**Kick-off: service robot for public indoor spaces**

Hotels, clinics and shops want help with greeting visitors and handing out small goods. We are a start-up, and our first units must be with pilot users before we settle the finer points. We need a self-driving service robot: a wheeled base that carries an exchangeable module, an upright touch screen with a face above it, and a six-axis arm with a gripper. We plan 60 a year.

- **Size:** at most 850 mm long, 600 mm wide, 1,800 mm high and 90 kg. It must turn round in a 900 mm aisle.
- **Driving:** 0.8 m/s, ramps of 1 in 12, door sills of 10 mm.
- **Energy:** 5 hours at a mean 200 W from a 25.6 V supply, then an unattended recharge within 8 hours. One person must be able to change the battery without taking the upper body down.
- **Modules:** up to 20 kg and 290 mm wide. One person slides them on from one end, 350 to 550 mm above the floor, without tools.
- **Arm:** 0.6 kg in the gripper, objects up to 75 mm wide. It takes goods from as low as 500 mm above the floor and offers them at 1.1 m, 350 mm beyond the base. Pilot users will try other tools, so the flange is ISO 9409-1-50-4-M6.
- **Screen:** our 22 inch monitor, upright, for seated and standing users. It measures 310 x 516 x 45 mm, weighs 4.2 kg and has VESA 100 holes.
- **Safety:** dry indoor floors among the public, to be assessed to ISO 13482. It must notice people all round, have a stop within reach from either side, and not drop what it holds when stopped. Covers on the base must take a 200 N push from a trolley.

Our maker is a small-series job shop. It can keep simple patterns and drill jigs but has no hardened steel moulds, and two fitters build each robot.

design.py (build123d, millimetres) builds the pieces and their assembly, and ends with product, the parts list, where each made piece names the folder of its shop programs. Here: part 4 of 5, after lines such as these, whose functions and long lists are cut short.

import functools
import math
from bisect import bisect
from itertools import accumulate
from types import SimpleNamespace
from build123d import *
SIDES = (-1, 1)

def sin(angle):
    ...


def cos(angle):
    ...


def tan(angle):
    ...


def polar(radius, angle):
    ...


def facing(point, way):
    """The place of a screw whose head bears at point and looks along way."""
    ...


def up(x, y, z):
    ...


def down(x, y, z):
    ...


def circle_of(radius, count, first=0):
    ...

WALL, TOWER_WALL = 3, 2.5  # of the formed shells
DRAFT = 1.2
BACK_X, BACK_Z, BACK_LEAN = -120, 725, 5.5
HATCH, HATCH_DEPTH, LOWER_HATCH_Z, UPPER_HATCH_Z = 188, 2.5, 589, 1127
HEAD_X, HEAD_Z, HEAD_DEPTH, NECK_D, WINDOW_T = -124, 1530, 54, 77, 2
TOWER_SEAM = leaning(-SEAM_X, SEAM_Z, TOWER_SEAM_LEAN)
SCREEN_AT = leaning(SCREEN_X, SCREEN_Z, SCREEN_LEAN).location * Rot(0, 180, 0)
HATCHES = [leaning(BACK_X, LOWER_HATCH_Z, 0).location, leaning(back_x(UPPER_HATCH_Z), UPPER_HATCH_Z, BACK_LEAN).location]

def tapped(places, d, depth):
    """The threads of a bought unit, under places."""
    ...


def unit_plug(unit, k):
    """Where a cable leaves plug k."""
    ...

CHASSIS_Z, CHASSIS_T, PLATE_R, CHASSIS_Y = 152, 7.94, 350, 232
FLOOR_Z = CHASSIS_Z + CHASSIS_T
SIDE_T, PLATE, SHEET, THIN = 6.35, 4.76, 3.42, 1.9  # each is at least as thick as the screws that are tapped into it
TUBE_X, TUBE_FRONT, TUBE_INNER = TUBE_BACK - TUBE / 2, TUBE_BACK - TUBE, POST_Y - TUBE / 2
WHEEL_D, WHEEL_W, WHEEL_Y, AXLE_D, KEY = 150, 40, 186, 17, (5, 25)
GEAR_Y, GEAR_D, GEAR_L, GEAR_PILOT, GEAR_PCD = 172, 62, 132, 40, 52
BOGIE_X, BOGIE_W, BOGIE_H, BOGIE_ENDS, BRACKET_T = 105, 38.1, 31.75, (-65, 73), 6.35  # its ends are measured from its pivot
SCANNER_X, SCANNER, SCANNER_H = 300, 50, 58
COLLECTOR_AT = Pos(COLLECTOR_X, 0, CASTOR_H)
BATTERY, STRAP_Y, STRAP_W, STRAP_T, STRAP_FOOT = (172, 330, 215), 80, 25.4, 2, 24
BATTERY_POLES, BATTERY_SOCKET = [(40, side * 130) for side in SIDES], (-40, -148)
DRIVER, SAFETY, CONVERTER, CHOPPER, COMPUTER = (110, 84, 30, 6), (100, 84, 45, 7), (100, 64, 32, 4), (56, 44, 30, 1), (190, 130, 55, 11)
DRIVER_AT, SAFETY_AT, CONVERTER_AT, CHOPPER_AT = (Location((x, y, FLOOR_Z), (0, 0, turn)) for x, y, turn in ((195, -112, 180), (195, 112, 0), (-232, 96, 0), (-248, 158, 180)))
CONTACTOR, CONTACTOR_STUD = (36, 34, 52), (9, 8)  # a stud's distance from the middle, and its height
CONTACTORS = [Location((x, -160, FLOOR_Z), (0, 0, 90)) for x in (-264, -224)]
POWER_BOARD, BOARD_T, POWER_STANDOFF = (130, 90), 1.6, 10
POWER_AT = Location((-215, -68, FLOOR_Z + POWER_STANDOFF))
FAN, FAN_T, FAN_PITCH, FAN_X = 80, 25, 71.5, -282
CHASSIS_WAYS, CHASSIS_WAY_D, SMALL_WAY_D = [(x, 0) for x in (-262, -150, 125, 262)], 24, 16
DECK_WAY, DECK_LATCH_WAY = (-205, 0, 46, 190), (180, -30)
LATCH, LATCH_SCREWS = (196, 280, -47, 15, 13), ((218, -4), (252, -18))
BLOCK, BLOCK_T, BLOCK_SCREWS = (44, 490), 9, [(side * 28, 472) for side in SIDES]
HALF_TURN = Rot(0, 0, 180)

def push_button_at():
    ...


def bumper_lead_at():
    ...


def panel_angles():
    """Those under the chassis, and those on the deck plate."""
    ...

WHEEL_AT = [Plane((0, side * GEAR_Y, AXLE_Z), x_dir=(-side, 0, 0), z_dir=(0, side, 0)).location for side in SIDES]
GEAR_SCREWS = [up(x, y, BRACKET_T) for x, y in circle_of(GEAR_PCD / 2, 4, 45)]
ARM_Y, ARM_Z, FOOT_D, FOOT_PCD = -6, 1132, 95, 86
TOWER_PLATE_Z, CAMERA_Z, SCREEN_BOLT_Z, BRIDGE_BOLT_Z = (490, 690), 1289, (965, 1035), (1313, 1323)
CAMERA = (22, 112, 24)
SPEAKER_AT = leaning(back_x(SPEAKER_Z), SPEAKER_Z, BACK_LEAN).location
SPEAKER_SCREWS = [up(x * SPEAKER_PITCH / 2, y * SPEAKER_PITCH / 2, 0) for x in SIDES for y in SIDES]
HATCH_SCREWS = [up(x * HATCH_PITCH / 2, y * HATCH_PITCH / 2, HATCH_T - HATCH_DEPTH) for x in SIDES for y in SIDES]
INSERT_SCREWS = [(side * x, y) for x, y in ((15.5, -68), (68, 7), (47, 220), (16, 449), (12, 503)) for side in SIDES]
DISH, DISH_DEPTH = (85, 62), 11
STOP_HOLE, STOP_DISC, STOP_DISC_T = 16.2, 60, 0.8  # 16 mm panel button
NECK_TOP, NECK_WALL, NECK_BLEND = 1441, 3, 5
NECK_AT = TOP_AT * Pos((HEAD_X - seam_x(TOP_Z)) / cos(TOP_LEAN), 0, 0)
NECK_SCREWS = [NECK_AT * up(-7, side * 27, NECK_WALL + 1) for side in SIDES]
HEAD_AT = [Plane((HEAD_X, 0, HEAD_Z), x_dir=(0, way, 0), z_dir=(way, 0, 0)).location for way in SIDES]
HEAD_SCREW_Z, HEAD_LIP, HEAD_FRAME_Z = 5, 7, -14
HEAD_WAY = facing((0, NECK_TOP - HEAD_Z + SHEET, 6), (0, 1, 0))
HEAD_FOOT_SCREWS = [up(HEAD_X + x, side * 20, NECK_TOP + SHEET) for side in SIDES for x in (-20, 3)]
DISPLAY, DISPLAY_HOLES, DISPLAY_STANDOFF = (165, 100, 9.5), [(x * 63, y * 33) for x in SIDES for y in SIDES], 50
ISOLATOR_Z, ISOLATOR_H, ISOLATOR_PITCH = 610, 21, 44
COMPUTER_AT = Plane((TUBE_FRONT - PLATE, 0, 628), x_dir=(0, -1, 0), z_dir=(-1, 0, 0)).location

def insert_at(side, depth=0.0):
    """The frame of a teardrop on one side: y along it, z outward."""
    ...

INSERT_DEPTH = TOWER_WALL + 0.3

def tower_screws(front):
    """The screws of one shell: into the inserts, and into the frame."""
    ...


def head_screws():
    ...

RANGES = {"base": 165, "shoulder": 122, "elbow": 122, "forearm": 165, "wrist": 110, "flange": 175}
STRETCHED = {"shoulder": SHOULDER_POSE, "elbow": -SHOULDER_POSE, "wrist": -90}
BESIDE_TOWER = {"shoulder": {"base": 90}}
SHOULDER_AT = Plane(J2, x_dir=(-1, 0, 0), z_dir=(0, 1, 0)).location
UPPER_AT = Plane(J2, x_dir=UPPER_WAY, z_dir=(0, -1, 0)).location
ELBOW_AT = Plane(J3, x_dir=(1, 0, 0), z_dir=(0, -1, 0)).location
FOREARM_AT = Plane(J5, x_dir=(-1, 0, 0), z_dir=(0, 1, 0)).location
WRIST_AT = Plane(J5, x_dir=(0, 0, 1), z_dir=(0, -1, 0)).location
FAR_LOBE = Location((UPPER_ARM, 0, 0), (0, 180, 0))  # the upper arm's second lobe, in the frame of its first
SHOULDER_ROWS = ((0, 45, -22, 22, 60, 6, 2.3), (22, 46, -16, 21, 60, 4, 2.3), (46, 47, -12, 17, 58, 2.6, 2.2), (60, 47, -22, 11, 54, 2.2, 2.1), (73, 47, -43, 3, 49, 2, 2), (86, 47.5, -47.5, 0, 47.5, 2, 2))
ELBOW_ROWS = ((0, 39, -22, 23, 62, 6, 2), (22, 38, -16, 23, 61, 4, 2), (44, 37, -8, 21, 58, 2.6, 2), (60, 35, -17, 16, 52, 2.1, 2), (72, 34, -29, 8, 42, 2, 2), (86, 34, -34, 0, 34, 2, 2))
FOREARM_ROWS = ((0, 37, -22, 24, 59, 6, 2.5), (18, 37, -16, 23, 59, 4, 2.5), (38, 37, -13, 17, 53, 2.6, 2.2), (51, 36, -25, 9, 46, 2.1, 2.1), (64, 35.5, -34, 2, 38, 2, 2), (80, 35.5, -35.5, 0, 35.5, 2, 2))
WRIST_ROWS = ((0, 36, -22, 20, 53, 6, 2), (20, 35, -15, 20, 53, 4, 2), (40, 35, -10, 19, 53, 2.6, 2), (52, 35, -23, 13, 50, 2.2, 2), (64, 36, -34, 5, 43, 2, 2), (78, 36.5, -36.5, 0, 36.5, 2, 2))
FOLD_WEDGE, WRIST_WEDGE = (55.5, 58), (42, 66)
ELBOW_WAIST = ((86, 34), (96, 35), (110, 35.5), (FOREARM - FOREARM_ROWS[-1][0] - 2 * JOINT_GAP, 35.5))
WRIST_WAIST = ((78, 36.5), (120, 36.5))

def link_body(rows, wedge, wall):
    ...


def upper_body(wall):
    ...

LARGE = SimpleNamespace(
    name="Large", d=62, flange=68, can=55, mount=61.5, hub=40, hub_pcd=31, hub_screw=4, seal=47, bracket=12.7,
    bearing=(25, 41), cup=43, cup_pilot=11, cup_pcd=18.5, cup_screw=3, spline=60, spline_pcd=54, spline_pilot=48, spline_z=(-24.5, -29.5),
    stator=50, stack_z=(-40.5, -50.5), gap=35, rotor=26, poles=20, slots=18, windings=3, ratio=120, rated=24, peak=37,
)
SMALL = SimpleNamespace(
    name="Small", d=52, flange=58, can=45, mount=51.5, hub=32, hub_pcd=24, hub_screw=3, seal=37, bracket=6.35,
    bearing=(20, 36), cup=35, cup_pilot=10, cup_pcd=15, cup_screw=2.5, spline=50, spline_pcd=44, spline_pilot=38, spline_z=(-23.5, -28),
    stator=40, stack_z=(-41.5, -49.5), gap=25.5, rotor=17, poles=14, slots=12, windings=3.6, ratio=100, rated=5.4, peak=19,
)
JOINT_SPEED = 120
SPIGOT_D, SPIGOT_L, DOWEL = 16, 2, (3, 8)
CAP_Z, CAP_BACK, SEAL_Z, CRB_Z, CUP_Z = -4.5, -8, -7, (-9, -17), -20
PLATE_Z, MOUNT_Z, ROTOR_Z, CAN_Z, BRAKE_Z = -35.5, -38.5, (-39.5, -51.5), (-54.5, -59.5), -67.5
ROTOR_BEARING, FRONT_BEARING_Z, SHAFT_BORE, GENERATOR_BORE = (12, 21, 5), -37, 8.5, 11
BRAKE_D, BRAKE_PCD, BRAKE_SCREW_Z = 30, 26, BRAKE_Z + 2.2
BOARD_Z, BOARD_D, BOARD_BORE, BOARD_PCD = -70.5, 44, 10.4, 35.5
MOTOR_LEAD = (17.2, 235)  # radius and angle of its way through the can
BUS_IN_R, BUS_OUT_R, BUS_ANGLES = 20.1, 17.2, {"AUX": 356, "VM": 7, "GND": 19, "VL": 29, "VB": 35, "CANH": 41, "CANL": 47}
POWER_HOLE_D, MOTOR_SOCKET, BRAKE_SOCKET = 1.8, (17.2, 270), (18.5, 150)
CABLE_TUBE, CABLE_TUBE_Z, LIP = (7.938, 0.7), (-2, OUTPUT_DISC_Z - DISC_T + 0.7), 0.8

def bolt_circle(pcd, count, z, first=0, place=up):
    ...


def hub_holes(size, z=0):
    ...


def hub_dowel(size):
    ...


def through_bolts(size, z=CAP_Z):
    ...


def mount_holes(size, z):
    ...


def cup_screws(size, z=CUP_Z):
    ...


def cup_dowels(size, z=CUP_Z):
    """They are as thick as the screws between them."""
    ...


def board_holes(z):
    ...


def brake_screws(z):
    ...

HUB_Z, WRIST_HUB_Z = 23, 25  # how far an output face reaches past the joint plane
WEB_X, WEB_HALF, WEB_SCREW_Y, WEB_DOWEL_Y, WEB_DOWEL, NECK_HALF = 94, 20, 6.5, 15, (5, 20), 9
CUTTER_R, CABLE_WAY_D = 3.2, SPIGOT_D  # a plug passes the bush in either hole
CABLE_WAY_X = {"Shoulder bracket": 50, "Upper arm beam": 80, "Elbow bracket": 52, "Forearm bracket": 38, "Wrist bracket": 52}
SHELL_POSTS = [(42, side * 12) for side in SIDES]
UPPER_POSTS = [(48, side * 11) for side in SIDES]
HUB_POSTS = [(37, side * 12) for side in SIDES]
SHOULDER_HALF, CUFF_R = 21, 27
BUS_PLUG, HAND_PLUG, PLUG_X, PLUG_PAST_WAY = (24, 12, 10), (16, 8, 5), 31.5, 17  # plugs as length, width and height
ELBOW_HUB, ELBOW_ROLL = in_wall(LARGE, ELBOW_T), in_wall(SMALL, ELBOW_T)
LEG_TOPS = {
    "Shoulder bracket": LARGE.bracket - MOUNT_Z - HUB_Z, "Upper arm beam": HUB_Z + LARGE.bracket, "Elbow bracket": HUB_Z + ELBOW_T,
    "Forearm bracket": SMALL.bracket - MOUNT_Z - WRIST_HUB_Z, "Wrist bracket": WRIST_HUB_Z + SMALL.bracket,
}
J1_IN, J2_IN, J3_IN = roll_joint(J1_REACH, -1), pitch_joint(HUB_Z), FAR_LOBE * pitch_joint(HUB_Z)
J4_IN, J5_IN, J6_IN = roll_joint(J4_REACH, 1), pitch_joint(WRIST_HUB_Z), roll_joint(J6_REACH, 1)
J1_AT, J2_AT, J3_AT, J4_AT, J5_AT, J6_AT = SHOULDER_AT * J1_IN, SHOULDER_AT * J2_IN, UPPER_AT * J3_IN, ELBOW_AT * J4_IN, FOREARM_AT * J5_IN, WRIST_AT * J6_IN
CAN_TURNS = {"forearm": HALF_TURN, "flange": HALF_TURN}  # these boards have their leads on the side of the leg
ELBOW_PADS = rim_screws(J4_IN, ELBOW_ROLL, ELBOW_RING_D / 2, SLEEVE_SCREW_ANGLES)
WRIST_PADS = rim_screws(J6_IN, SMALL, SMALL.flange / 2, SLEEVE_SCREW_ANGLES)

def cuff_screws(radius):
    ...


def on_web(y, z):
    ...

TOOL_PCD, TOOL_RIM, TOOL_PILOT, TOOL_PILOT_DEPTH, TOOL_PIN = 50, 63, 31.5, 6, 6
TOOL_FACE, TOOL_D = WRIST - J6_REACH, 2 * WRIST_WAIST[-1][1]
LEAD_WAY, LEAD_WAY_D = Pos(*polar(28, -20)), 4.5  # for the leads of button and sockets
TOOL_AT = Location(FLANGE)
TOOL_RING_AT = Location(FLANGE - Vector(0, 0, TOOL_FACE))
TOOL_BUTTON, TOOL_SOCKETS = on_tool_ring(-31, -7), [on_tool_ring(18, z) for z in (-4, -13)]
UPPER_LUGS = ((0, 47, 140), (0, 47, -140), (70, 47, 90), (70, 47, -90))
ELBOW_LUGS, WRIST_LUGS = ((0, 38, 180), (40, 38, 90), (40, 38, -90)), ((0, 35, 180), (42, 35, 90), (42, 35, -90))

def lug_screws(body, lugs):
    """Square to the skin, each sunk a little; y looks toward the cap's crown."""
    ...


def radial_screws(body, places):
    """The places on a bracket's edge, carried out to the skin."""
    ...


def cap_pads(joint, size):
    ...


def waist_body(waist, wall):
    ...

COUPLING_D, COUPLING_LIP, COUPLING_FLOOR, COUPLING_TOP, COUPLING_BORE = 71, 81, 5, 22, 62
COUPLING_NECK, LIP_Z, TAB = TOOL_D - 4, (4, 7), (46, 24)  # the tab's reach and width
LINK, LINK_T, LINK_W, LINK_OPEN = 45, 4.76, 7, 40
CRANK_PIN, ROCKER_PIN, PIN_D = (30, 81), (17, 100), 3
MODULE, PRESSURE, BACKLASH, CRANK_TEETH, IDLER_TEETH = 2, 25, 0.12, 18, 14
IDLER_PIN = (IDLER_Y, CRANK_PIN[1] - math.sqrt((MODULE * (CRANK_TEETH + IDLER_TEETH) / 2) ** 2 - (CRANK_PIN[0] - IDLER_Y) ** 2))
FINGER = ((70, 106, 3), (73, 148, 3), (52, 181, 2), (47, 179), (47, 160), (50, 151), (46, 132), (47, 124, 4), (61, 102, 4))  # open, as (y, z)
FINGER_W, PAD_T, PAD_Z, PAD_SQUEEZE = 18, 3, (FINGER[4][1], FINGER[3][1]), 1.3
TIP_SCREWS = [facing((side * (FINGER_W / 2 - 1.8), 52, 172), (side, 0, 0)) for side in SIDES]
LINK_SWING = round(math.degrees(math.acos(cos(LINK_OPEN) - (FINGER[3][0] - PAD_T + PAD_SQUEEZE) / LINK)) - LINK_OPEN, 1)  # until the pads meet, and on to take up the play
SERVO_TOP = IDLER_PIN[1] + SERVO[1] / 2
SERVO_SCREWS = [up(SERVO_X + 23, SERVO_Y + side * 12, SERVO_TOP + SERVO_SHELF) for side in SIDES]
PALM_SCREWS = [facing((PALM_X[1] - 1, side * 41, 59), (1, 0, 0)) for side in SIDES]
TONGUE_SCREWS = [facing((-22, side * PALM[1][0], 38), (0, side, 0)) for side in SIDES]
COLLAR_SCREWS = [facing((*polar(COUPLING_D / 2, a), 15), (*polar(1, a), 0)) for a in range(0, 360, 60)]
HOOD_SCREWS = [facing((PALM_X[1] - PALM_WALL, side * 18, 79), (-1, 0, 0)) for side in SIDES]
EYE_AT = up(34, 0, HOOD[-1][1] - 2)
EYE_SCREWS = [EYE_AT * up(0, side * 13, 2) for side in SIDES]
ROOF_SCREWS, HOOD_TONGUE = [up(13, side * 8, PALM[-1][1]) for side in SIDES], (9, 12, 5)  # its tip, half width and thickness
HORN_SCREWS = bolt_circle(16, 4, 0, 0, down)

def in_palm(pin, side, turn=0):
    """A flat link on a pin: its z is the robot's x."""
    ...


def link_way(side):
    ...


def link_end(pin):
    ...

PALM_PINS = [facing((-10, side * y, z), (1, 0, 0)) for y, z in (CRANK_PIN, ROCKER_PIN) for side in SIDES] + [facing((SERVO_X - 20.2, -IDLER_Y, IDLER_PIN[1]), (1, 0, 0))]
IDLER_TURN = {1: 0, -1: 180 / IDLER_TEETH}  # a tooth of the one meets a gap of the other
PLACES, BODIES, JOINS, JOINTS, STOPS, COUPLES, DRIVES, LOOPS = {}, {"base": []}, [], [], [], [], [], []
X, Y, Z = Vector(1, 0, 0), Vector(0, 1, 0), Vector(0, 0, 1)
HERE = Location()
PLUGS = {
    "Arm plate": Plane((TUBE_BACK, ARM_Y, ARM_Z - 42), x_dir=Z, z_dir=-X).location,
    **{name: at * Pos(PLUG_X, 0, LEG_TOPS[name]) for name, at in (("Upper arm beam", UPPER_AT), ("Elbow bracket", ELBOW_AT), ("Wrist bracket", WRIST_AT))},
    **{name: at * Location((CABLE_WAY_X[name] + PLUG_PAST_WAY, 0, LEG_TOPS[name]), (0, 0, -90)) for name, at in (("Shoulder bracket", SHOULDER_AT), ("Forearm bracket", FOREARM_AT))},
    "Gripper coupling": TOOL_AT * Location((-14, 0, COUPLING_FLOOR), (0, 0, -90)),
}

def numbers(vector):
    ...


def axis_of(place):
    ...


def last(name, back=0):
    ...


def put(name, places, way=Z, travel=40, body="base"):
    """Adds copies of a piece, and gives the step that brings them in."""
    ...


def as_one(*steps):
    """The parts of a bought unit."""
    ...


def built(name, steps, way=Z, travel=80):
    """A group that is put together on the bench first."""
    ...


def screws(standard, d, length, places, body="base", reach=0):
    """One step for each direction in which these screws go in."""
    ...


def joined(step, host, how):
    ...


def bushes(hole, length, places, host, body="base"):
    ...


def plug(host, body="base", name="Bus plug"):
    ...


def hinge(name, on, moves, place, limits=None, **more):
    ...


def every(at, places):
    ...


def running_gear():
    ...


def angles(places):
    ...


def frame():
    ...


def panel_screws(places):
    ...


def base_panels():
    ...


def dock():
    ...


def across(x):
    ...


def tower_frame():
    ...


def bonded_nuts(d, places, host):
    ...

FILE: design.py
def teardrop_insert(side):
    at = insert_at(side, INSERT_DEPTH)
    out, floor = axis_of(at), at * Pos(0, 0, STOP_DISC_T - DISH_DEPTH)
    button = f"stop {side + 2}"
    JOINTS.append({"name": button, "type": "slide", "on": "base", "moves": button, "at": numbers(floor.position), "axis": numbers(-out), "range": [0, 4]})
    steps = [
        put("Teardrop insert", at),
        bonded_nuts(4, [at * Pos(x, y, -TOWER_WALL - (abs(x) + 4) * tan(DRAFT)) for x, y in INSERT_SCREWS], "Teardrop insert"),
        put("Stop disc", at * Pos(0, 0, -DISH_DEPTH), out),
        as_one(put("Stop button", floor, out), put("Stop button head", floor, body=button)),
        put("Stop button nut", at * Pos(0, 0, -DISH_DEPTH - TOWER_WALL - 4), -out),
    ]
    JOINTS[-1]["holds_by"] = [last("Stop button head"), last("Stop button")]
    return built(f"teardrop {side + 2}", steps, -axis_of(TOWER_SEAM.location), 170)


def tower_shells():
    speaker, block = SPEAKER_AT * Pos(0, 0, -TOWER_WALL), across(BACK_X)
    back = [put("Back shell", HERE)]
    back += [joined(put("Hatch frame", at * Pos(0, 0, -HATCH_DEPTH - TOWER_WALL - SHEET), -axis_of(at)), "Back shell", "glue") for at in HATCHES]
    back += [put("Speaker", speaker, -axis_of(speaker)), *screws("ISO7380", 3, 8, every(SPEAKER_AT, SPEAKER_SCREWS))]
    back += [put("End block", block, X), *screws("TAPPING", 2.9, 9.5, [facing((BACK_X - TOWER_WALL, y, z), -X) for y, z in BLOCK_SCREWS])]
    steps = [{"group": "back", "steps": back}, {"put": ["@back"], "path": [[80, 0, 0], [0, 0, 40], [400, 0, 0]]}]
    steps += [*teardrop_insert(-1), *teardrop_insert(1), *panel_screws(sum(tower_screws(False), []))]
    steps += [put("Front shell", HERE, axis_of(SCREEN_AT), 200), *panel_screws(sum(tower_screws(True), []))]
    for name, at in zip(("Service hatch", "Arm hatch"), HATCHES):
        steps += [put(name, at * Pos(0, 0, -HATCH_DEPTH), X, 100), *screws("ISO7380", 3, 8, every(at, HATCH_SCREWS))]
    return steps


def head():
    face, z = HEAD_AT[0], HEAD_FRAME_Z + SHEET
    display = [put("Face display", face * Pos(0, 0, z + DISPLAY_STANDOFF)), put("Standoff M3x50", [face * down(x, y, z + DISPLAY_STANDOFF) for x, y in DISPLAY_HOLES], X, 10)]
    steps = [
        put("Neck", HERE), *screws("ISO7380", 4, 12, NECK_SCREWS),
        put("Head frame", face), bushes(SMALL_WAY_D, 4, [face * HEAD_WAY], "Head frame"), *screws("TAPPING", 2.9, 13, HEAD_FOOT_SCREWS),
        *built("face", display, -X), *screws("ISO7380", 3, 8, [face * down(x, y, HEAD_FRAME_Z) for x, y in DISPLAY_HOLES]),
    ]
    for window, at in zip(("Face window", "Head cap"), HEAD_AT):
        shell = [put("Head shell", at), joined(put(window, at * Pos(0, 0, HEAD_DEPTH - WINDOW_T), axis_of(at)), "Head shell", "glue")]
        steps += built(window.lower(), shell, axis_of(at)) + screws("ISO7380", 3, 6, every(at, head_screws()))
    return steps

def cartridge(joint, size, at, case, output):
    """Builds one joint on the bench, and screws it into the ring or foot that holds it."""
    out, rotor, n, turn = axis_of(at), joint + " rotor", size.name + " ", CAN_TURNS.get(joint, HERE)

    def part(name, way, body=case, place=HERE, travel=80):
        return put(name, at * place, out * way, travel, body)

    def ball_bearing(z, way):
        return as_one(part("Rotor bearing outer ring", way, case, Pos(0, 0, z), 30), part("Rotor bearing inner ring", way, rotor, Pos(0, 0, z)))

    input_side = [
        part(n + "rotor shaft", 1, rotor),
        joined(part(n + "motor rotor", -1, rotor), n + "rotor shaft", "glue"),
        ball_bearing(FRONT_BEARING_Z, 1),
        part("Wave washer", 1, case, Pos(0, 0, FRONT_BEARING_Z + ROTOR_BEARING[2]), 20),
        part(n + "bearing plate", 1),
        joined(part(n + "wave generator", 1, rotor), n + "rotor shaft", "glue"),
    ]
    JOINS.append([last("Rotor bearing inner ring"), last(n + "rotor shaft"), "press"])
    stator = [part(n + "motor can", 1, case, turn), as_one(part(n + "stator", 1), part(n + "end winding", 1, case, Pos(0, 0, size.stack_z[0])), part(n + "end winding", 1, case, down(0, 0, size.stack_z[1])))]
    JOINS.extend([[last(n + "stator"), last(n + "motor can"), "glue"], [last(n + "motor can"), last(n + "bearing plate"), "press"]])
    steps = [
        part(n + "joint housing", 1),
        as_one(part(n + "roller bearing outer ring", 1), part(n + "roller bearing inner ring", 1, output)),
        part(n + "bearing cap", 1),
        joined(part(n + "seal", 1), n + "bearing cap", "press"),
        part(n + "output hub", 1, output),
        joined(put(f"Dowel {size.cup_screw}x{DOWEL[1]}", every(at, cup_dowels(size, CUP_Z + DOWEL[1])), -out, 20, output), n + "output hub", "press"),
        part(n + "flexspline", -1, output),
        *screws("ISO4762", size.cup_screw, 8, every(at, cup_screws(size)), output),
        joined(part("Cable tube", -1, output), n + "output hub", "glue"),
        part(n + "circular spline", -1),
        *built(joint + " input", input_side, -out),
        *screws("ISO4762", 3, 30, every(at, through_bolts(size)), case),
        *built(joint + " stator", stator, -out),
        ball_bearing(CAN_Z[1], -1),
        as_one(part("Brake", -1), part("Brake disc", -1, rotor)),
        *screws("ISO4762", 2, 10, every(at, brake_screws(BRAKE_SCREW_Z)), case),
        joined(part("Motor encoder disc", -1, rotor), n + "rotor shaft", "glue"),
        put("Board spacer", every(at * turn, board_holes(CAN_Z[1])), -out, 15, case),
        part("Joint board", -1, case, turn * down(0, 0, BOARD_Z) * HALF_TURN, 15),
        *screws("ISO7380", 2.5, 16, every(at * turn, board_holes(BOARD_Z - BOARD_T)), case),
        joined(part("Output encoder disc", -1, output, travel=15), "Cable tube", "glue"),
        joined(part("Tube lip", -1, output, Pos(0, 0, CABLE_TUBE_Z[1]), 10), "Cable tube", "glue"),
        joined(part("Dowel 3x8", 1, output, hub_dowel(size) * Pos(0, 0, -4), 10), n + "output hub", "press"),
    ]
    JOINS.extend([[last("Rotor bearing inner ring"), last(n + "rotor shaft"), "press"], [last("Brake disc"), last(n + "rotor shaft"), "glue"]])
    middle, reach = STRETCHED.get(joint, 0), RANGES[joint]
    hinge(joint, case, output, at, (middle - reach, middle + reach), after={**{k: v for k, v in STRETCHED.items() if k != joint}, **BESIDE_TOWER.get(joint, {})})
    hinge(rotor, case, rotor, at)
    COUPLES.append({"follows": rotor, "drive": joint, "ratio": -size.ratio, "between": [last(n + "wave generator"), last(n + "flexspline")], "unit": True})
    DRIVES.append({"joint": joint, "by": [last(n + "stator"), last(n + "motor rotor")], "rated": size.rated, "peak": size.peak, "speed": JOINT_SPEED, "brake": True})
    return built(joint + " cartridge", steps, out, 90) + screws("ISO4762", 3, 2 * math.ceil(size.bracket / 2 + 3.5), every(at, mount_holes(size, MOUNT_Z - size.bracket)), case)


def on_hub(size, at, body):
    return screws("ISO4762", size.hub_screw, 2 * int(size.bracket / 2 + 3.4), every(at, hub_holes(size, size.bracket)), body)


def post_screws(at, posts, z, size, body):
    return screws("TAPPING", 2.9, 19 if size.bracket > 10 else 16, [at * up(x, y, z) for x, y in posts], body)


def bracket_fittings(bracket, at, hub, hub_at, body):
    """A bush in the pilot hole on the hub, one in the way through the leg, and the plug."""
    mouths = (hub_at * up(0, 0, hub.bracket), at * up(CABLE_WAY_X[bracket], 0, LEG_TOPS[bracket]))
    return [*[bushes(CABLE_WAY_D, int(hub.bracket - SPIGOT_L), [mouth], bracket, body) for mouth in mouths], plug(bracket, body)]


def pad_screws(at, skin, places, body):
    return [step for place, screw in zip(places, radial_screws(skin, places)) for step in screws("ISO7380", 2.5, 2 * int((screw.position - place.position).length / 2 + 2.9), [at * screw], body)]


def cap_screws(at, skin, lugs, body):
    return screws("TAPPING", 2.2, 6.5, every(at, lug_screws(skin, lugs)), body)


def roll_link(link, at, rows, wedge, lugs, waist, pads, hub, hub_at, roll):
    """The elbow or the wrist: on the hub of a pitch joint, it carries the cartridge of a roll joint."""
    name, crown = link.capitalize(), axis_of(at)
    steps = [
        put(name + " bracket", at, body=link),
        *bracket_fittings(name + " bracket", at, hub, hub_at, link),
        *cartridge(*roll),
        put(name + " shell", at, -crown, 90, link),
        *post_screws(at, HUB_POSTS, LEG_TOPS[name + " bracket"], hub, link),
    ]
    return [
        *built(link + " link", steps, crown, 90), *on_hub(hub, hub_at, link),
        put(name + " cap", at, crown, 50, link), *cap_screws(at, link_body(rows, wedge, 0), lugs, link),
        put(name + " sleeve", at, Plane(at).x_dir, 70, link), *pad_screws(at, waist_body(waist, 0), pads, link),
    ]


def arm():
    ring_top, beam_top = LEG_TOPS["Shoulder bracket"], LEG_TOPS["Upper arm beam"]
    shoulder, forearm = link_body(SHOULDER_ROWS, FOLD_WEDGE, 0), link_body(FOREARM_ROWS, WRIST_WEDGE, 0)
    steps = [
        put("Shoulder bracket", SHOULDER_AT, X, 20, "shoulder"), *on_hub(LARGE, J1_AT, "shoulder"),
        *bracket_fittings("Shoulder bracket", SHOULDER_AT, LARGE, J1_AT, "shoulder"),
        put("Shoulder shell", SHOULDER_AT, -Y, 70, "shoulder"), *post_screws(SHOULDER_AT, SHELL_POSTS, ring_top, LARGE, "shoulder"),
        *cartridge("shoulder", LARGE, J2_AT, "shoulder", "upper arm"),
        put("Shoulder cap", SHOULDER_AT, Y, 60, "shoulder"), *pad_screws(SHOULDER_AT, shoulder, cap_pads(J2_IN, LARGE), "shoulder"),
    ]
    upper = [
        put("Upper arm shell", UPPER_AT, body="upper arm"),
        put("Upper arm beam", UPPER_AT, -Y, 80, "upper arm"), *post_screws(UPPER_AT, UPPER_POSTS, beam_top, LARGE, "upper arm"),
        *bracket_fittings("Upper arm beam", UPPER_AT, LARGE, J2_AT, "upper arm"),
        joined(put("Dowel 5x20", every(UPPER_AT, on_web(WEB_DOWEL_Y, MOUNT_Z + HUB_Z + WEB_DOWEL[1] / 2)), Y, 20, "upper arm"), "Upper arm beam", "press"),
        put("Upper arm ring", UPPER_AT * FAR_LOBE, Y, 30, "upper arm"), *screws("ISO7380", 5, 25, every(UPPER_AT, on_web(WEB_SCREW_Y, -ring_top)), "upper arm"),
        *cartridge("elbow", LARGE, J3_AT, "upper arm", "elbow"),
        put("Upper arm far cap", UPPER_AT, Y, 60, "upper arm"), *pad_screws(UPPER_AT, upper_body(0), cap_pads(J3_IN, LARGE), "upper arm"),
    ]
    return [
        *steps, *built("upper arm link", upper, -Y, 100), *on_hub(LARGE, J2_AT, "upper arm"),
        put("Upper arm cap", UPPER_AT, -Y, 40, "upper arm"), *cap_screws(UPPER_AT, upper_body(0), UPPER_LUGS, "upper arm"),
        *roll_link("elbow", ELBOW_AT, ELBOW_ROWS, FOLD_WEDGE, ELBOW_LUGS, ELBOW_WAIST, ELBOW_PADS, ELBOW_HUB, J3_AT, ("forearm", ELBOW_ROLL, J4_AT, "elbow", "forearm")),
        put("Forearm bracket", FOREARM_AT, X, 20, "forearm"), *on_hub(SMALL, J4_AT, "forearm"),
        *bracket_fittings("Forearm bracket", FOREARM_AT, SMALL, J4_AT, "forearm"),
        put("Forearm shell", FOREARM_AT, -Y, 60, "forearm"), *pad_screws(FOREARM_AT, forearm, cuff_screws(CUFF_R), "forearm"),
        *cartridge("wrist", SMALL, J5_AT, "forearm", "wrist"),
        put("Forearm cap", FOREARM_AT, Y, 60, "forearm"), *pad_screws(FOREARM_AT, forearm, cap_pads(J5_IN, SMALL), "forearm"),
        *roll_link("wrist", WRIST_AT, WRIST_ROWS, WRIST_WEDGE, WRIST_LUGS, WRIST_WAIST, WRIST_PADS, SMALL, J5_AT, ("flange", SMALL, J6_AT, "wrist", "tool")),
        put("Tool ring", TOOL_RING_AT, Z, 40, "tool"), *screws("ISO10642", SMALL.hub_screw, 10, every(J6_AT, hub_holes(SMALL, TOOL_FACE - TOOL_PILOT_DEPTH)), "tool"),
        joined(put("Tool button", TOOL_RING_AT * TOOL_BUTTON, axis_of(TOOL_BUTTON), 10, "tool"), "Tool ring", "glue"),
        joined(put("Tool socket", every(TOOL_RING_AT, TOOL_SOCKETS), axis_of(TOOL_SOCKETS[0]), 10, "tool"), "Tool ring", "glue"),
    ]


def finger(side, name):
    """A finger with its crank and rocker, pinned together on the bench."""
    turn, crank = TOOL_AT * (HERE if side > 0 else HALF_TURN), name.capitalize() + " crank"
    pins = [TOOL_AT * facing((-8, side * y, z), X) for y, z in map(link_end, (CRANK_PIN, ROCKER_PIN))]
    links = [TOOL_AT * in_palm(pin, side, link_way(side)) for pin in (CRANK_PIN, ROCKER_PIN)]
    inward = Vector(0, -side * cos(LINK_OPEN), -sin(LINK_OPEN))
    steps = [
        put("Finger", turn, body=name + " finger"),
        joined(put("Finger pad", turn * facing((0, FINGER[3][0], sum(PAD_Z) / 2), -Y) * Rot(0, 0, 90), -side * Y, 10, name + " finger"), "Finger", "glue"),
        *screws("TAPPING", 2.2, 6.5, every(turn, TIP_SCREWS), name + " finger"),
        put(crank, links[0], inward, 25, name + " crank"),
        put("Rocker", links[1], inward, 25, name + " rocker"),
        joined(put("Dowel 3x16", pins[0], X, 20, name + " crank"), crank, "press"),
        joined(put("Dowel 3x16", pins[1], X, 20, name + " rocker"), "Rocker", "press"),
    ]
    swing = sorted((0, side * LINK_SWING))
    hinge(name + " crank", "tool", name + " crank", links[0], swing)
    hinge(name + " rocker", "tool", name + " rocker", links[1], swing)
    hinge(name + " finger", name + " crank", name + " finger", pins[0], [-v for v in reversed(swing)])
    LOOPS.append({"between": [name + " rocker", name + " finger"], "at": numbers(pins[1].position), "axis": [1, 0, 0]})
    return built(name + " finger", steps, X, 30)


def gripper():
    driven, idle = (TOOL_AT * in_palm(IDLER_PIN, side, IDLER_TURN[side]) for side in (1, -1))
    ratio = IDLER_TEETH / CRANK_TEETH
    stroke = round(LINK_SWING / ratio - 0.05, 1)
    hood = [put("Camera hood", TOOL_AT, body="tool"), {"put": put("Hand camera", TOOL_AT * EYE_AT, body="tool")["put"], "path": [[0, 0, -6], [-40, 0, 0]]}, *screws("ISO4762", 2, 6, every(TOOL_AT, EYE_SCREWS), "tool")]
    front = [
        put("Palm front", TOOL_AT, body="tool"),
        as_one(put("Gripper servo", TOOL_AT, X, 40, "tool"), put("Gripper servo horn", driven, body="servo gear")),
        *screws("ISO7380", 2.5, 6, every(TOOL_AT, SERVO_SCREWS), "tool"),
        put("Idler", driven, -X, 40, "servo gear"),
        *screws("ISO4762", 2, 8, every(driven, HORN_SCREWS), "servo gear"),
        *built("hood", hood, X),
        *screws("TAPPING", 2.9, 9.5, every(TOOL_AT, HOOD_SCREWS), "tool"),
        *screws("TAPPING", 2.2, 6.5, every(TOOL_AT, ROOF_SCREWS), "tool"),
    ]
    steps = [
        put("Palm back", TOOL_AT, body="tool"),
        put("Dowel 3x20", every(TOOL_AT, PALM_PINS), X, 20, "tool"),
        put("Idler", idle, X, 20, "idler"),
        *finger(1, "right"),
        *finger(-1, "left"),
        *built("palm front", front, X, 50),
        *screws("TAPPING", 2.9, 25, every(TOOL_AT, PALM_SCREWS), "tool"),
        *screws("TAPPING", 2.9, 9.5, every(TOOL_AT, TONGUE_SCREWS), "tool"),
    ]
    hinge("gripper", "tool", "servo gear", driven, (-stroke, 0))
    hinge("idler", "tool", "idler", idle, (0, stroke))
    COUPLES.extend([
        {"follows": "right crank", "drive": "gripper", "ratio": -ratio, "between": ["Right crank-1", "Idler-1"]},
        {"follows": "idler", "drive": "gripper", "ratio": -1, "between": ["Idler-2", "Idler-1"]},
        {"follows": "left crank", "drive": "idler", "ratio": -ratio, "between": ["Left crank-1", "Idler-2"]},
    ])
    DRIVES.append({"joint": "gripper", "by": ["Gripper servo-1", "Gripper servo horn-1"], "rated": 0.8, "peak": 3.3, "speed": 180})
    coupling = [
        put("Gripper coupling", TOOL_AT, body="tool"),
        joined(put("Dowel 6x10", TOOL_AT * up(TOOL_PCD / 2, 0, COUPLING_FLOOR - 10), -Z, 10, "tool"), "Gripper coupling", "press"),
        bushes(SPIGOT_D, 10, [TOOL_AT * up(0, 0, COUPLING_FLOOR)], "Gripper coupling", "tool"),
        joined(put("Lead tab", TOOL_AT * Pos(0, 0, LIP_Z[0] - THIN), -Z, 10, "tool"), "Gripper coupling", "glue"),
        plug("Gripper coupling", "tool", "Hand plug"),
    ]
    return [
        *built("coupling", coupling, Z, 20),
        *screws("ISO7380", 6, 12, every(TOOL_AT, bolt_circle(TOOL_PCD, 4, COUPLING_FLOOR, 45)), "tool"),
        *built("hand", steps, Z, 30),
        *screws("TAPPING", 2.9, 13, every(TOOL_AT, COLLAR_SCREWS), "tool"),
    ]


def lay_out():
    chassis = [put("Chassis", Pos(0, 0, CHASSIS_Z)), bushes(CHASSIS_WAY_D, 8, [up(x, y, FLOOR_Z) for x, y in CHASSIS_WAYS], "Chassis")]
    return [*chassis, *running_gear(), *angles(panel_angles()[0]), *frame(), *base_panels(), *tower_frame(), *tower_shells(), *dock(), *head(), *arm(), *gripper()]


def placed(piece, name):
    return [place * piece for place in PLACES[name]]


# ---------------------------------------------------------------- cables

RED, DARK, GREY, ORANGE = "red rubber", "black rubber", "grey rubber", "orange rubber"
# The plugs of the power board, as (x, y) on it.
POWER_PLUGS = {
    "battery": (-50, -26), "charger": (-50, 22), "contactors": (-7, -37), "wheels": (52, -24), "chopper": (40, -38), "arm": (52, 2), "converter": (2, 14),
    "fan": (-24, 36), "safety": (-8, 36), "latch": (10, 36), "wheel logic": (24.5, 36), "arm logic": (38, 36), "brake button": (50, 36),
}
POWER_PLUG_Z, TERMINAL_PITCH = 12, 5.08
# Four loose leads run through the arm, and twist with each joint: MOTION and its return (1.3 mm2 each), a quad with TOOL, BRAKES and CAN,
# and the hand camera's coax. Each is given by its diameter, its colour and its hole on a joint's board; they lie round a common middle.
LEADS, LOOM_R, LOOM_ANGLE = ((2, RED, "VM"), (2, ORANGE, "VB"), (2, DARK, "GND"), (1.4, GREY, None)), 1.45, -20
# Each cartridge and the links before and behind it; the link's frame and what carries its plug; the ways to that plug and on from it.
ARM_LANES = (
    ("base", J1_AT, "base", "shoulder", SHOULDER_AT, "Shoulder bracket",
     ((64, 0, 3), (54, 0, 11.5), (50, 0, 24), (50, 3, 32), (51, 11, 35), (58.5, 20, 35), (66, 16, 35)), ((65, -17.5, 35), (56, -22, 36), (44, -19, 43), (32, -13, 51))),
    ("shoulder", J2_AT, "shoulder", "upper arm", UPPER_AT, "Upper arm beam",
     ((4.5, 0, 38),), ((62, 0, 44), (75, 0, 41), (80, 0, 30), (80, 0, -8), (82, 0, -23), (91, 0, -32), (101, 0, -33.5), (115, 0, -36), (160, -6, -46), (181, -10, -52))),
    ("elbow", J3_AT, "upper arm", "elbow", ELBOW_AT, "Elbow bracket", ((3.5, 0, 36),), ((47, 0, 38.5), (52, 0, 31), (52.5, 0, 22), (57, -4, 15.5))),
    ("forearm", J4_AT, "elbow", "forearm", FOREARM_AT, "Forearm bracket",
     ((49, 0, 4), (41, 0, 9.5), (38, 0, 16), (38, 3, 23.5), (39, 11, 27), (46.5, 20, 27), (54, 16, 27)), ((53, -17.5, 27), (45, -21, 29), (36, -17, 39), (29, -12, 48))),
    ("wrist", J5_AT, "forearm", "wrist", WRIST_AT, "Wrist bracket", ((3, 0, 35.5),), ((47, 0, 37.5), (52, 0, 30), (52, 0, 23), (56, -4, 16.5))),
    ("flange", J6_AT, "wrist", "tool", TOOL_AT, "Gripper coupling",
     ((0, 0, 3), (-1, 4, 10.5), (-5, 11, 11), (-11, 13.5, 8.5)), ((-12, -14, 10), (-6, -12, 18), (-4, -4, 27), (-12, 0, 40), (-12, 0, 66), (-4, 0, 78), (8, 0, 80), (24, 0, 80))),
)


def headings(points):
    """The direction at each of points (body, point) follows from its neighbours."""
    legs = [(b[1] - a[1]).normalized() for a, b in zip(points, points[1:])]
    return [(u + v).normalized() for u, v in zip([legs[0], *legs], [*legs, legs[-1]])]


def cable(d, finish, *points):
    """Through points of the base, or (body, point)."""
    points = [(p[0], Vector(p[1])) if isinstance(p, tuple) and isinstance(p[0], str) else ("base", Vector(p)) for p in points]
    return {"d": d, "finish": finish, "through": [[body, numbers(point), numbers(way)] for (body, point), way in zip(points, headings(points))]}


def via(at, *points, body="base"):
    return [(body, (at * Pos(*point)).position) for point in points]


def from_unit(at, unit, k):
    x, y, z = unit_plug(unit, k)
    return via(at, (x, y, z), (x, y - 12, z))


def from_power(name):
    return via(POWER_AT, (*POWER_PLUGS[name], POWER_PLUG_Z), (*POWER_PLUGS[name], POWER_PLUG_Z + 22))


def over_battery(y):
    """From the front bay to the rear one."""
    z = FLOOR_Z + BATTERY[2] + 7
    return [(-128, y, 300), (-112, y, z - 14), (-84, y, z), (-60, y, z), (60, y, z), (84, y, z), (112, y, z - 14), (140, y, 280)]


def riser(y, top=0):
    """Up through the deck plate, and past the computer to behind the screen."""
    points = [(DECK_WAY[0], y, 350), (DECK_WAY[0], y, 420), (-240, y, 520), (-245, y, 600), (-240, y, 700), (-190, y, 800), (-155, y, 900), (-150, y, 1060)]
    return [p for p in points if not top or p[2] < top]


def from_computer(k):
    """Round the foot of the computer, and up behind the screen."""
    x, y, z = (COMPUTER_AT * Pos(*unit_plug(COMPUTER, k))).position
    return [(x, y, z), (x, y, z - 14), (x - 30, y, z - 38), (x - 62, y, z - 10), *riser(y)[3:]]


def down_way(k, dy, dx=0):
    x, y = CHASSIS_WAYS[k]
    return [(x + dx, y + dy, z) for z in (FLOOR_Z + 22, FLOOR_Z + 4, CHASSIS_Z - 3)]


def under_shelf(end, side, drop=0):
    """Down inside the skirt's island, and along under its shelf and the castors' beam."""
    return [(end * x, side * y, z - drop) for x, y, z in ((152, 12, 112), (162, 34, 72), (195, 60, 52), (280, 72, 50))]


def from_button(turn):
    """Round the bogie's hanger."""
    return via(turn * push_button_at(), (0, 0, -37), (0, 0, -47)) + via(turn, (52, 148, 118), (36, 130, 124), (45, 105, 126), (80, 70, 126), (115, 30, 128))


def to_head(y):
    x = NECK_AT.position.X
    return [(-146, y, 1250), (x - 2, y, 1390), (x - 3, y, 1420), (x - 6, y, NECK_TOP + 6), (x - 14, y, 1480), (x - 22, y, 1500), (HEAD_X - HEAD_FRAME_Z - SHEET - DISPLAY_STANDOFF, y, 1510)]


def contactor_cables():
    """The main leads, the lead to the precharge resistor, and a cable from the safety controller for each coil and mirror contact."""
    def terminal(k):
        x, y = POWER_PLUGS["contactors"]
        return via(POWER_AT * Pos(x + k * TERMINAL_PITCH, y), (0, -5, 6), (0, -15, 8), (0, -26, 24))

    (length, _, height), (stud_x, stud) = CONTACTOR, CONTACTOR_STUD
    near, far = ([via(at, (side * stud_x, 0, height + stud / 2))[0] for at in CONTACTORS] for side in (1, -1))
    cables = [cable(5, RED, *terminal(k), *via(at, (length / 2 + 6, 0, height)), end) for k, at, end in zip(SIDES, CONTACTORS, near)]
    cables += [cable(5, RED, *far), cable(2, RED, *terminal(0), *via(CONTACTORS[1], (length / 2 + 10, -8, height + 8), (0, -8, height + 20)), far[1])]
    for at, y in zip(CONTACTORS, (-12, -6)):
        coil = via(at * Pos(-length / 2, 0, height - 12), (-2, 0, 0), (-14, 0, 6), (-12, 0, 36), (30, 0, 50))
        cables.append(cable(4, GREY, *coil, (-190, -60, 275), *over_battery(y), (200, 15 + y, 215), *from_unit(SAFETY_AT, SAFETY, 5)[::-1]))
    return cables

def base_cables():
    poles = [Vector(x, y, FLOOR_Z + BATTERY[2] + 5) for x, y in BATTERY_POLES]
    switch, socket = Vector(TUBE_FRONT + 11, 0, ISOLATOR_Z - 28), Vector(*BATTERY_SOCKET, FLOOR_Z + BATTERY[2] + 3)
    cables = [
        cable(6, RED, poles[0], poles[0] + (-24, 0, 3), (-60, -120, 383), (-120, -85, 380), (-175, -62, 376), (-200, -55, 400), (-180, -30, 440), switch + (0, -12, -100), switch + (0, -12, 0)),
        cable(6, RED, switch + (0, 12, 0), switch + (0, 12, -100), (-185, 5, 432), (-208, -10, 385), (-250, -80, 260), *from_power("battery")[::-1]),
        cable(6, DARK, poles[1], poles[1] + (-24, 0, 3), (-60, 120, 383), (-110, 100, 376), (-200, 0, 300), (-255, -84, 230), *via(POWER_AT * Pos(0, 7), (*POWER_PLUGS["battery"], POWER_PLUG_Z + 16), (*POWER_PLUGS["battery"], POWER_PLUG_Z))),
        cable(7, ORANGE, *from_power("charger"), (-215, -20, 235), (-160, 0, 215), *down_way(1, 5), *under_shelf(-1, 1), *via(COLLECTOR_AT, (4, 62, -14), (0, 45, -12))),
        cable(7, ORANGE, *from_power("wheels"), *over_battery(-50), (175, -25, 195), *from_unit(DRIVER_AT, DRIVER, 2)[::-1]),
        cable(4, DARK, *from_power("wheel logic"), *over_battery(-40), (215, -25, 200), *from_unit(DRIVER_AT, DRIVER, 0)[::-1]),
        cable(4, GREY, *from_unit(SAFETY_AT, SAFETY, 6), (215, 15, 180), (165, -25, 178), *from_unit(DRIVER_AT, DRIVER, 5)[::-1]),
        cable(5, ORANGE, *from_power("chopper"), (-185, -70, 245), (-235, 150, 235), (-248, 208, 200), *from_unit(CHOPPER_AT, CHOPPER, 0)[::-1]),
        cable(6, DARK, *from_power("converter"), (-205, -10, 215), (-195, 26, 185), *from_unit(CONVERTER_AT, CONVERTER, 3)[::-1]),
        cable(5, GREY, *from_power("safety"), (-170, 10, 260), *over_battery(40), (150, 25, 195), *from_unit(SAFETY_AT, SAFETY, 0)[::-1]),
        cable(3, DARK, *from_power("fan"), (-215, -30, 300), (-212, -22, 385), (-216, -20, 404), (-228, -20, 410), (FAN_X + FAN / 2, -20, 410)),
        cable(4, DARK, *from_power("latch"), *over_battery(-30)[:-2], (150, -30, 372), (177, -30, 378), (*DECK_LATCH_WAY, 392), (185, -30, 420), (189, -30, 439), (192, -30, 445), (LATCH[0], -30, 446)),
        cable(5, DARK, *from_unit(CONVERTER_AT, CONVERTER, 0), (-255, 35, 215), *riser(84, 500), *from_unit(COMPUTER_AT, COMPUTER, 0)[::-1]),
        cable(4, GREY, *from_unit(COMPUTER_AT, COMPUTER, 1), *riser(62, 500)[::-1], (-150, 20, 320), *over_battery(20)[1:], (150, -20, 200), *from_unit(DRIVER_AT, DRIVER, 4)[::-1]),
        cable(4, GREY, *from_unit(COMPUTER_AT, COMPUTER, 2), *riser(42, 500)[::-1], (-150, 30, 320), *over_battery(30)[1:], (205, 25, 205), *from_unit(SAFETY_AT, SAFETY, 4)[::-1]),
        cable(3, DARK, *from_button(HALF_TURN), *down_way(1, -5)[::-1], (-125, -80, 280), socket + (-72, 0, -10), socket + (-44, 0, 2), socket + (-6, 0, 0)),
        cable(3, DARK, *from_button(HERE), *down_way(2, 0, 8)[::-1], *over_battery(-20)[::-1], *from_power("brake button")[::-1]),
    ]
    for side, name, at, k in zip(SIDES, ("left", "right"), WHEEL_AT, (3, 1)):
        motor = via(at * Pos(0, GEAR_D / 2 + 7, -96), (-30 * side, 17, 0), (0, 0, 0), body=name + " bogie")
        cables.append(cable(7, ORANGE, *from_unit(DRIVER_AT, DRIVER, k), (150, side * 6 - 12, 205), *down_way(2, side * 5), (100, side * 15, 128), *motor))
    for end, way, k, port, y in ((-1, 0, 1, 6, -17), (1, 3, 3, 4, 12)):
        def to_scanner(dy):
            return [*down_way(way, dy), (end * 265, dy, 141), (end * (SCANNER_X - SCANNER / 2), dy, 138)]

        lane = [(150, 5, 220), *over_battery(5)[::-1], (-220, 5, 250)] if end < 0 else [(245, 20, 195)]
        start = from_unit(SAFETY_AT, SAFETY, k)
        cables.append(cable(4, GREY, *start, *lane, *to_scanner(4)))
        data = [(-250, -4, 250)] if end < 0 else [(-150, y, 320), *over_battery(y)[1:], (240, -4, 215)]
        cables.append(cable(4, GREY, *from_unit(COMPUTER_AT, COMPUTER, port), *riser(y, 500)[::-1], *data, *to_scanner(-4)))
        lane, turn = ([(x, y - 6, z) for x, y, z in lane[:-1]], HALF_TURN) if end < 0 else ([(160, 15, 200)], HERE)
        cables.append(cable(3, DARK, *start, *lane, *down_way(way - end, 0, -8), *under_shelf(end, -end, 8), *via(turn * bumper_lead_at(), (0, 0, -20), (0, 0, 0))))
    for side in SIDES:
        button = insert_at(side, INSERT_DEPTH) * Pos(0, 0, STOP_DISC_T - DISH_DEPTH - 31)
        cables.append(cable(4, GREY, *from_unit(SAFETY_AT, SAFETY, 2), (165, 30, 220), *over_battery(52 + 3 * side)[::-1][:-1], (-170, 60 * side, 335), *riser(side * 74, 750), (-215, side * 110, 790), *via(button, (0, 0, -16), (0, 0, 0))))
    return cables + contactor_cables()


def tower_cables():
    def to_screen(x):
        return via(SCREEN_AT, (x, -220, -40), (x, -185, -32), (x, -150, -32))

    speaker = (SPEAKER_AT * Pos(0, -26, -28)).position
    return [
        cable(6, DARK, *from_computer(3)[:6], *to_screen(-35)),
        cable(4, RED, *from_unit(CONVERTER_AT, CONVERTER, 1), (-235, 35, 215), *riser(52, 750), *to_screen(-55)),
        cable(5, DARK, *from_computer(5), (-150, 30, 1130), *to_head(-2)),
        cable(3, RED, *from_unit(CONVERTER_AT, CONVERTER, 2), (-215, 30, 215), *riser(25), (-150, 36, 1130), *to_head(3)),
        cable(4, DARK, *from_computer(9), (-150, -70, 1200), (-158, -74, 1255), (-176, -72, 1274), (-180, -64, 1287), (-180, -CAMERA[1] / 2, CAMERA_Z)),
        cable(3, DARK, *from_computer(10), (-145, -60, 1170), speaker - Z * 25, speaker),
    ]


def at_plug(host, body, end, dy=0):
    """Just outside one end (-1 toward the tower) of a plug, and at that end; listed toward the hand."""
    length, width, height = HAND_PLUG if body == "tool" else BUS_PLUG
    return via(PLUGS[host], *[(end * (length / 2 + out), dy, height - width / 4) for out in (0, 3)], body=body)[::end]


def loom(points, across):
    """The points of each of the four leads; across is the way from their middle to the first."""
    leads = [[] for _ in LEADS]
    for (body, point), way in zip(points, headings(points)):
        across = (across - way * across.dot(way)).normalized()
        for lead, (u, v) in zip(leads, circle_of(LOOM_R, len(LEADS))):
            lead.append((body, point + across * u + way.cross(across) * v))
    return leads


def arch(at, start, end, body):
    """From a point on the back of a joint's board over the output's disc, to a point in the mouth of the cable tube."""
    span = end - start
    return [(body, start + span * share - axis_of(at) * rise * span.length) for share, rise in ((0, 0), (0.12, 0.27), (0.5, 0.39), (0.88, 0.28))]


def arm_cables():
    def from_plug(host, body, lane):
        return loom(at_plug(host, body, 1)[:1] + lane, Plane(PLUGS[host]).y_dir + axis_of(PLUGS[host]))

    def hole(at, radius, net, z=0):
        return (at * Pos(*polar(radius, BUS_ANGLES[net]), BOARD_Z - BOARD_T - z)).position

    feeds = ((5, ORANGE, from_power("arm") + [(-195, -40, 300), *riser(-31, 950)], -3.5), (3, DARK, from_power("arm logic") + [(-190, -45, 300), *riser(-42, 950)], 0.5), (2.5, GREY, from_computer(7)[:-1], 3), (1.4, GREY, from_computer(8)[:-1], 5))
    cables = [cable(d, finish, *way, (-140, ARM_Y - dy, 1040), *at_plug("Arm plate", "base", -1, dy)) for d, finish, way, dy in feeds]
    coming = from_plug("Arm plate", "base", via(Pos(0, ARM_Y, ARM_Z), (-133.5, 0, -20), (-127, 0, -9), (-110, 0, -4)))
    for joint, at, case, output, link, host, lane_in, lane_out in ARM_LANES:
        at *= CAN_TURNS.get(joint, HERE)
        tube = via(at, (0, 0, BOARD_Z - 1), (0, 0, CAN_Z[1]), body=case) + via(at, (0, 0, CAP_BACK), (0, 0, 2 * SPIGOT_L), body=output)
        going = loom(tube + via(link, *lane_in, body=output) + at_plug(host, output, -1)[1:], Plane(at * Rot(0, 0, LOOM_ANGLE)).x_dir)
        for (d, finish, net), before, behind in zip(LEADS, coming, going):
            if net:
                onward = "AUX" if (net, output) == ("VM", "tool") else net
                cables.append(cable(d, finish, *before, (case, hole(at, BUS_IN_R + 1, net, 5)), (case, hole(at, BUS_IN_R, net))))
                cables.append(cable(d, finish, *arch(at, hole(at, BUS_OUT_R, onward), behind[0][1], case), *behind))
            else:
                cables.append(cable(d, finish, *before, *arch(at, hole(at, BUS_OUT_R, "AUX"), behind[0][1], case)[2:], *behind))
        (r, angle), (socket_r, socket) = MOTOR_LEAD, MOTOR_SOCKET
        cables.append(cable(2.5, RED, *via(at, *[(*polar(*spot), z) for spot, z in (
            ((r, angle), CAN_Z[0] + 1), ((r, angle), CAN_Z[1] - 1), ((22, angle + 6), -65.5), ((26.5, socket - 14), -68), ((24.5, socket - 2), BOARD_Z + 1.3), ((socket_r + 3.4, socket), BOARD_Z + 1.3))], body=case)))
        socket_r, socket = BRAKE_SOCKET
        cables.append(cable(1.5, DARK, *via(at, *[(*polar(*spot), z) for spot, z in (
            ((BRAKE_D / 2, socket - 18), CAN_Z[1] - 3), ((21, socket - 16), CAN_Z[1] - 4), ((25, socket - 6), -67), ((socket_r + 2.6, socket), BOARD_Z + 1.5))], body=case)))
        coming = from_plug(host, output, via(link, *lane_out, body=output))
    return cables + hand_cables(coming)


def hand_cables(leads):
    """From the hand's plug to servo, camera and tool sockets, and from the servo to the tool button."""
    servo = via(TOOL_AT, (33, -1.5, 77), (35.5, -1.5, SERVO_TOP), body="tool")
    camera = via(TOOL_AT, (31, 1.5, 86), (34, 1.5, EYE_AT.position.Z - 10), body="tool")
    cables = [cable(*LEADS[1][:2], *leads[1], *servo), cable(*LEADS[3][:2], *leads[3], *camera)]
    way = via(TOOL_AT * LEAD_WAY, (-20, -3, 7.5), (-5, 1, 9), (0, 0, 5), (0, 0, -TOOL_FACE - 1), body="tool")
    for lead, side, colour in zip(leads[::2], SIDES, (RED, DARK)):
        cables.append(cable(1, colour, *servo[::-1], *lead[:1:-1], *way, *via(TOOL_RING_AT * TOOL_BUTTON, (side * 1.5, 0, -6.5), (side * 1.5, 0, -4), body="tool")))
    for socket in TOOL_SOCKETS:
        past_cap = via(TOOL_RING_AT, (SMALL.d / 2 + 3.5, 0, socket.position.Z / 2 - 1), body="tool")
        cables.append(cable(1.8, DARK, *at_plug("Gripper coupling", "tool", 1), *via(TOOL_AT, (-6, -16, 7.5), body="tool"), *way, *past_cap, *via(TOOL_RING_AT * socket, (0, 0, -7.5), (0, 0, -5), body="tool")))
    return cables


# ---------------------------------------------------------------- the product

ALU, ALU_SHEET, STEEL, STAINLESS = "aluminium 6061-T6", "aluminium 5052-H32", "mild steel S235", "stainless steel 304"
WHITE, PAINTED, BLACK, DYED, ANODISED = "#f1f1f5 plastic", "#f1f1f5 paint", "#141416 plastic", "#262628 plastic", "#202022 anodised"
GEAR_MOTOR = "planetary gear motor 24 V 150 W, 20:1, brushless, with encoder and spring brake"
CASTOR = "twin-wheel swivel castor 60, polyurethane treads, 70 high, plate 50 x 72, 60 kg"
STOP = "emergency stop button 16 mm, 25 mm head, twist release, 2 NC"
PUSH_BUTTON = "black push button 19 mm, latching, flush, 5 A"
BRAKE = "spring-applied brake 30 x 8, 24 V 3 W, 0.25 N m"
SERVO_NAME = "bus servo 28.5 x 46.5 x 34 with CAN and a switch input, 24 V 8 W, 0.8 N m, 3.3 at stall"
LARGE_BEARING = "crossed roller bearing 25 x 41 x 8, sealed, 63 N m"
SMALL_BEARING = "crossed roller bearing 20 x 36 x 8, sealed, 43 N m"
# Gear sets and brakes are of the flat kind that is sold for such joints; their sizes are estimates
LARGE_GEAR = f"strain wave gear set, short cup, size 17, {LARGE.ratio}:1, 27 N m lasting"
SMALL_GEAR = f"strain wave gear set, short cup, size 14, {SMALL.ratio}:1"
LARGE_MOTOR = "frameless torque motor 50 x 10, bore 26, 0.31 N m, 24 V 78 W"
SMALL_MOTOR = "frameless torque motor 40 x 8, bore 17, 0.1 N m, 24 V 25 W"
DISC = "magnetic nonius disc 29 x 1.5 for iC-MU, tracks of 32 and 31 pole pairs, bore "


def made(folder, material, finish, **more):
    return {"folder": folder, "material": material, "finish": finish, **more}


def bought(name, material, finish, grams, threads=None):
    return {"bought": name, "material": material, "finish": finish, "grams": grams, **({"threads": threads} if threads else {})}


PIECES = {
    "Chassis": made("chassis", STEEL, "black paint"),
    "Deck plate": made("deck_plate", ALU, "aluminium"),
    "Base post": made("base_post", ALU, "aluminium"),
    "End post": made("end_post", STEEL, "zinc steel"),
    "Head frame": made("head_frame", STEEL, "zinc steel"),
    "Side frame": made("side_frame", ALU_SHEET, "aluminium"),
    "Frame angle": made("frame_angle", ALU_SHEET, "aluminium"),
    "Battery strap": made("battery_strap", ALU_SHEET, "aluminium"),
    "Tower plate": made("tower_plate", ALU_SHEET, "aluminium"),
    "Camera bar": made("camera_bar", ALU_SHEET, "aluminium"),
    "Screen bracket": made("screen_bracket", ALU_SHEET, "aluminium"),
    "Neck bridge": made("neck_bridge", ALU_SHEET, "aluminium"),
    "Bridge shim": made("bridge_shim", ALU_SHEET, "aluminium"),
    "Spacer": made("spacer", ALU, "aluminium"),
    "Castor beam": made("castor_beam", ALU, "aluminium"),
    "Cleat": made("cleat", ALU, "aluminium"),
    "Panel angle": made("panel_angle", ALU, "aluminium"),
    "Tower tube": made("tower_tube", ALU, "aluminium"),
    "Bogie beam": made("bogie_beam", ALU, "aluminium"),
    "Lead tab": made("lead_tab", ALU_SHEET, ANODISED),
    "Arm plate": made("arm_plate", ALU, "aluminium"),
    "Hatch frame": made("hatch_frame", STEEL, "zinc steel"),
    "Wheel bracket": made("wheel_bracket", STEEL, "zinc steel"),
    "Bogie hanger": made("bogie_hanger", STEEL, "zinc steel"),
    "Castor pad": made("castor_pad", STEEL, "zinc steel"),
    "Power board": made("power_board", "FR4", "green"),
    "Skirt": made("skirt", "ABS", BLACK),
    "Side panel": made("side_panel", "ABS", WHITE),
    "End panel": made("end_panel", "ABS", WHITE),
    "Deck cover": made("deck_cover", "ABS", WHITE),
    "Front shell": made("front_shell", "ABS", WHITE),
    "Back shell": made("back_shell", "ABS", WHITE),
    "Arm hatch": made("arm_hatch", "ABS", WHITE),
    "Service hatch": made("service_hatch", "ABS", WHITE),
    "Teardrop insert": made("teardrop_insert", "ABS", BLACK),
    "Entry pad": made("entry_pad", "ABS", BLACK),
    "End block": made("end_block", "PA12", BLACK),
    "Dock rail": made("dock_rail", STAINLESS, "stainless steel"),
    "Wear strip": made("wear_strip", STAINLESS, "stainless steel"),
    "Neck": made("neck", "PA12", PAINTED),
    "Head shell": made("head_shell", "ABS", WHITE),
    "Face window": made("face_window", "acrylic", "#0b0b0d plastic"),
    "Head cap": made("head_cap", "ABS", WHITE),
    "Arm foot": made("arm_foot", ALU, PAINTED),
    "Large output hub": made("large_output_hub", "aluminium 7075-T6", "aluminium"),
    "Large bearing cap": made("large_bearing_cap", ALU, "aluminium"),
    "Large joint housing": made("large_joint_housing", ALU, "aluminium"),
    "Large bearing plate": made("large_bearing_plate", ALU, "aluminium"),
    "Large motor can": made("large_motor_can", ALU, "aluminium"),
    "Large rotor shaft": made("large_rotor_shaft", "stainless steel 303", "stainless steel"),
    "Small output hub": made("small_output_hub", "aluminium 7075-T6", "aluminium"),
    "Small bearing cap": made("small_bearing_cap", ALU, "aluminium"),
    "Small joint housing": made("small_joint_housing", ALU, "aluminium"),
    "Small bearing plate": made("small_bearing_plate", ALU, "aluminium"),
    "Small motor can": made("small_motor_can", ALU, "aluminium"),
    "Small rotor shaft": made("small_rotor_shaft", "stainless steel 303", "stainless steel"),
    "Cable tube": made("cable_tube", STAINLESS, "stainless steel"),
    "Joint board": made("joint_board", "FR4", "green"),
    "Shoulder bracket": made("shoulder_bracket", ALU, "aluminium"),
    "Upper arm beam": made("upper_arm_beam", ALU, "aluminium"),
    "Upper arm ring": made("upper_arm_ring", ALU, "aluminium"),
    "Elbow bracket": made("elbow_bracket", ALU, "aluminium"),
    "Forearm bracket": made("forearm_bracket", ALU, "aluminium"),
    "Wrist bracket": made("wrist_bracket", ALU, "aluminium"),
    "Shoulder shell": made("shoulder_shell", "PA12", PAINTED),
    "Shoulder cap": made("shoulder_cap", "PA12", PAINTED),
    "Upper arm shell": made("upper_arm_shell", "PA12", PAINTED),
    "Upper arm cap": made("upper_arm_cap", "PA12", PAINTED),
    "Upper arm far cap": made("upper_arm_far_cap", "PA12", PAINTED),
    "Elbow shell": made("elbow_shell", "PA12", PAINTED),
    "Elbow cap": made("elbow_cap", "PA12", PAINTED),
    "Elbow sleeve": made("elbow_sleeve", "PA12", PAINTED),
    "Forearm shell": made("forearm_shell", "PA12", PAINTED),
    "Forearm cap": made("forearm_cap", "PA12", PAINTED),
    "Wrist shell": made("wrist_shell", "PA12", PAINTED),
    "Wrist cap": made("wrist_cap", "PA12", PAINTED),
    "Wrist sleeve": made("wrist_sleeve", "PA12", PAINTED),
    "Tool ring": made("tool_ring", ALU, "#a9a9b0 paint"),
    "Gripper coupling": made("gripper_coupling", ALU, ANODISED),
    "Palm back": made("palm_back", "PA12", DYED),
    "Palm front": made("palm_front", "PA12", DYED),
    "Camera hood": made("camera_hood", "PA12", DYED),
    "Finger": made("finger", "PA12", DYED),
    "Finger pad": made("finger_pad", "rubber NBR", "black rubber"),
    "Idler": made("idler", ALU, ANODISED),
    "Rocker": made("rocker", ALU, ANODISED),
    "Right crank": made("right_crank", ALU, ANODISED),
    "Left crank": made("left_crank", ALU, ANODISED),
    "Bogie shaft": made("bogie_shaft", "stainless steel 303", "stainless steel"),
    "Gear motor": bought(GEAR_MOTOR, "steel", "black paint", 1900, tapped([Pos(0, 0, -BRACKET_T) * at for at in GEAR_SCREWS], 5, 10)),
    "Gear motor shaft": bought(GEAR_MOTOR, "steel", "steel", 200, tapped([up(0, 0, WHEEL_Y - GEAR_Y + WHEEL_W - 1)], 6, 18)),
    "Key": bought("parallel key 5 x 5 x 25, DIN 6885 A", "steel", "steel", 5),
    "Drive wheel": bought("drive wheel 150 x 40, polyurethane tyre, bore 17 with keyway, 250 kg", "polyurethane on aluminium", "dark grey rubber", 1100),
    "Axle washer": bought("large washer 6.4 x 24 x 2", "steel", "zinc steel", 7),
    "Shaft washer": bought("large washer 8.4 x 24 x 2", "steel", "zinc steel", 6),
    "Bogie bush": bought("flanged bush of sintered bronze, oiled, 5/8 x 3/4 x 5/8 inch", "sintered bronze", "bronze", 11),
    "Castor plate": bought(CASTOR, "steel", "zinc steel", 85),
    "Castor fork": bought(CASTOR, "zinc", "zinc steel", 110),
    "Castor wheel": bought(CASTOR, "polyurethane", "dark grey rubber", 95),
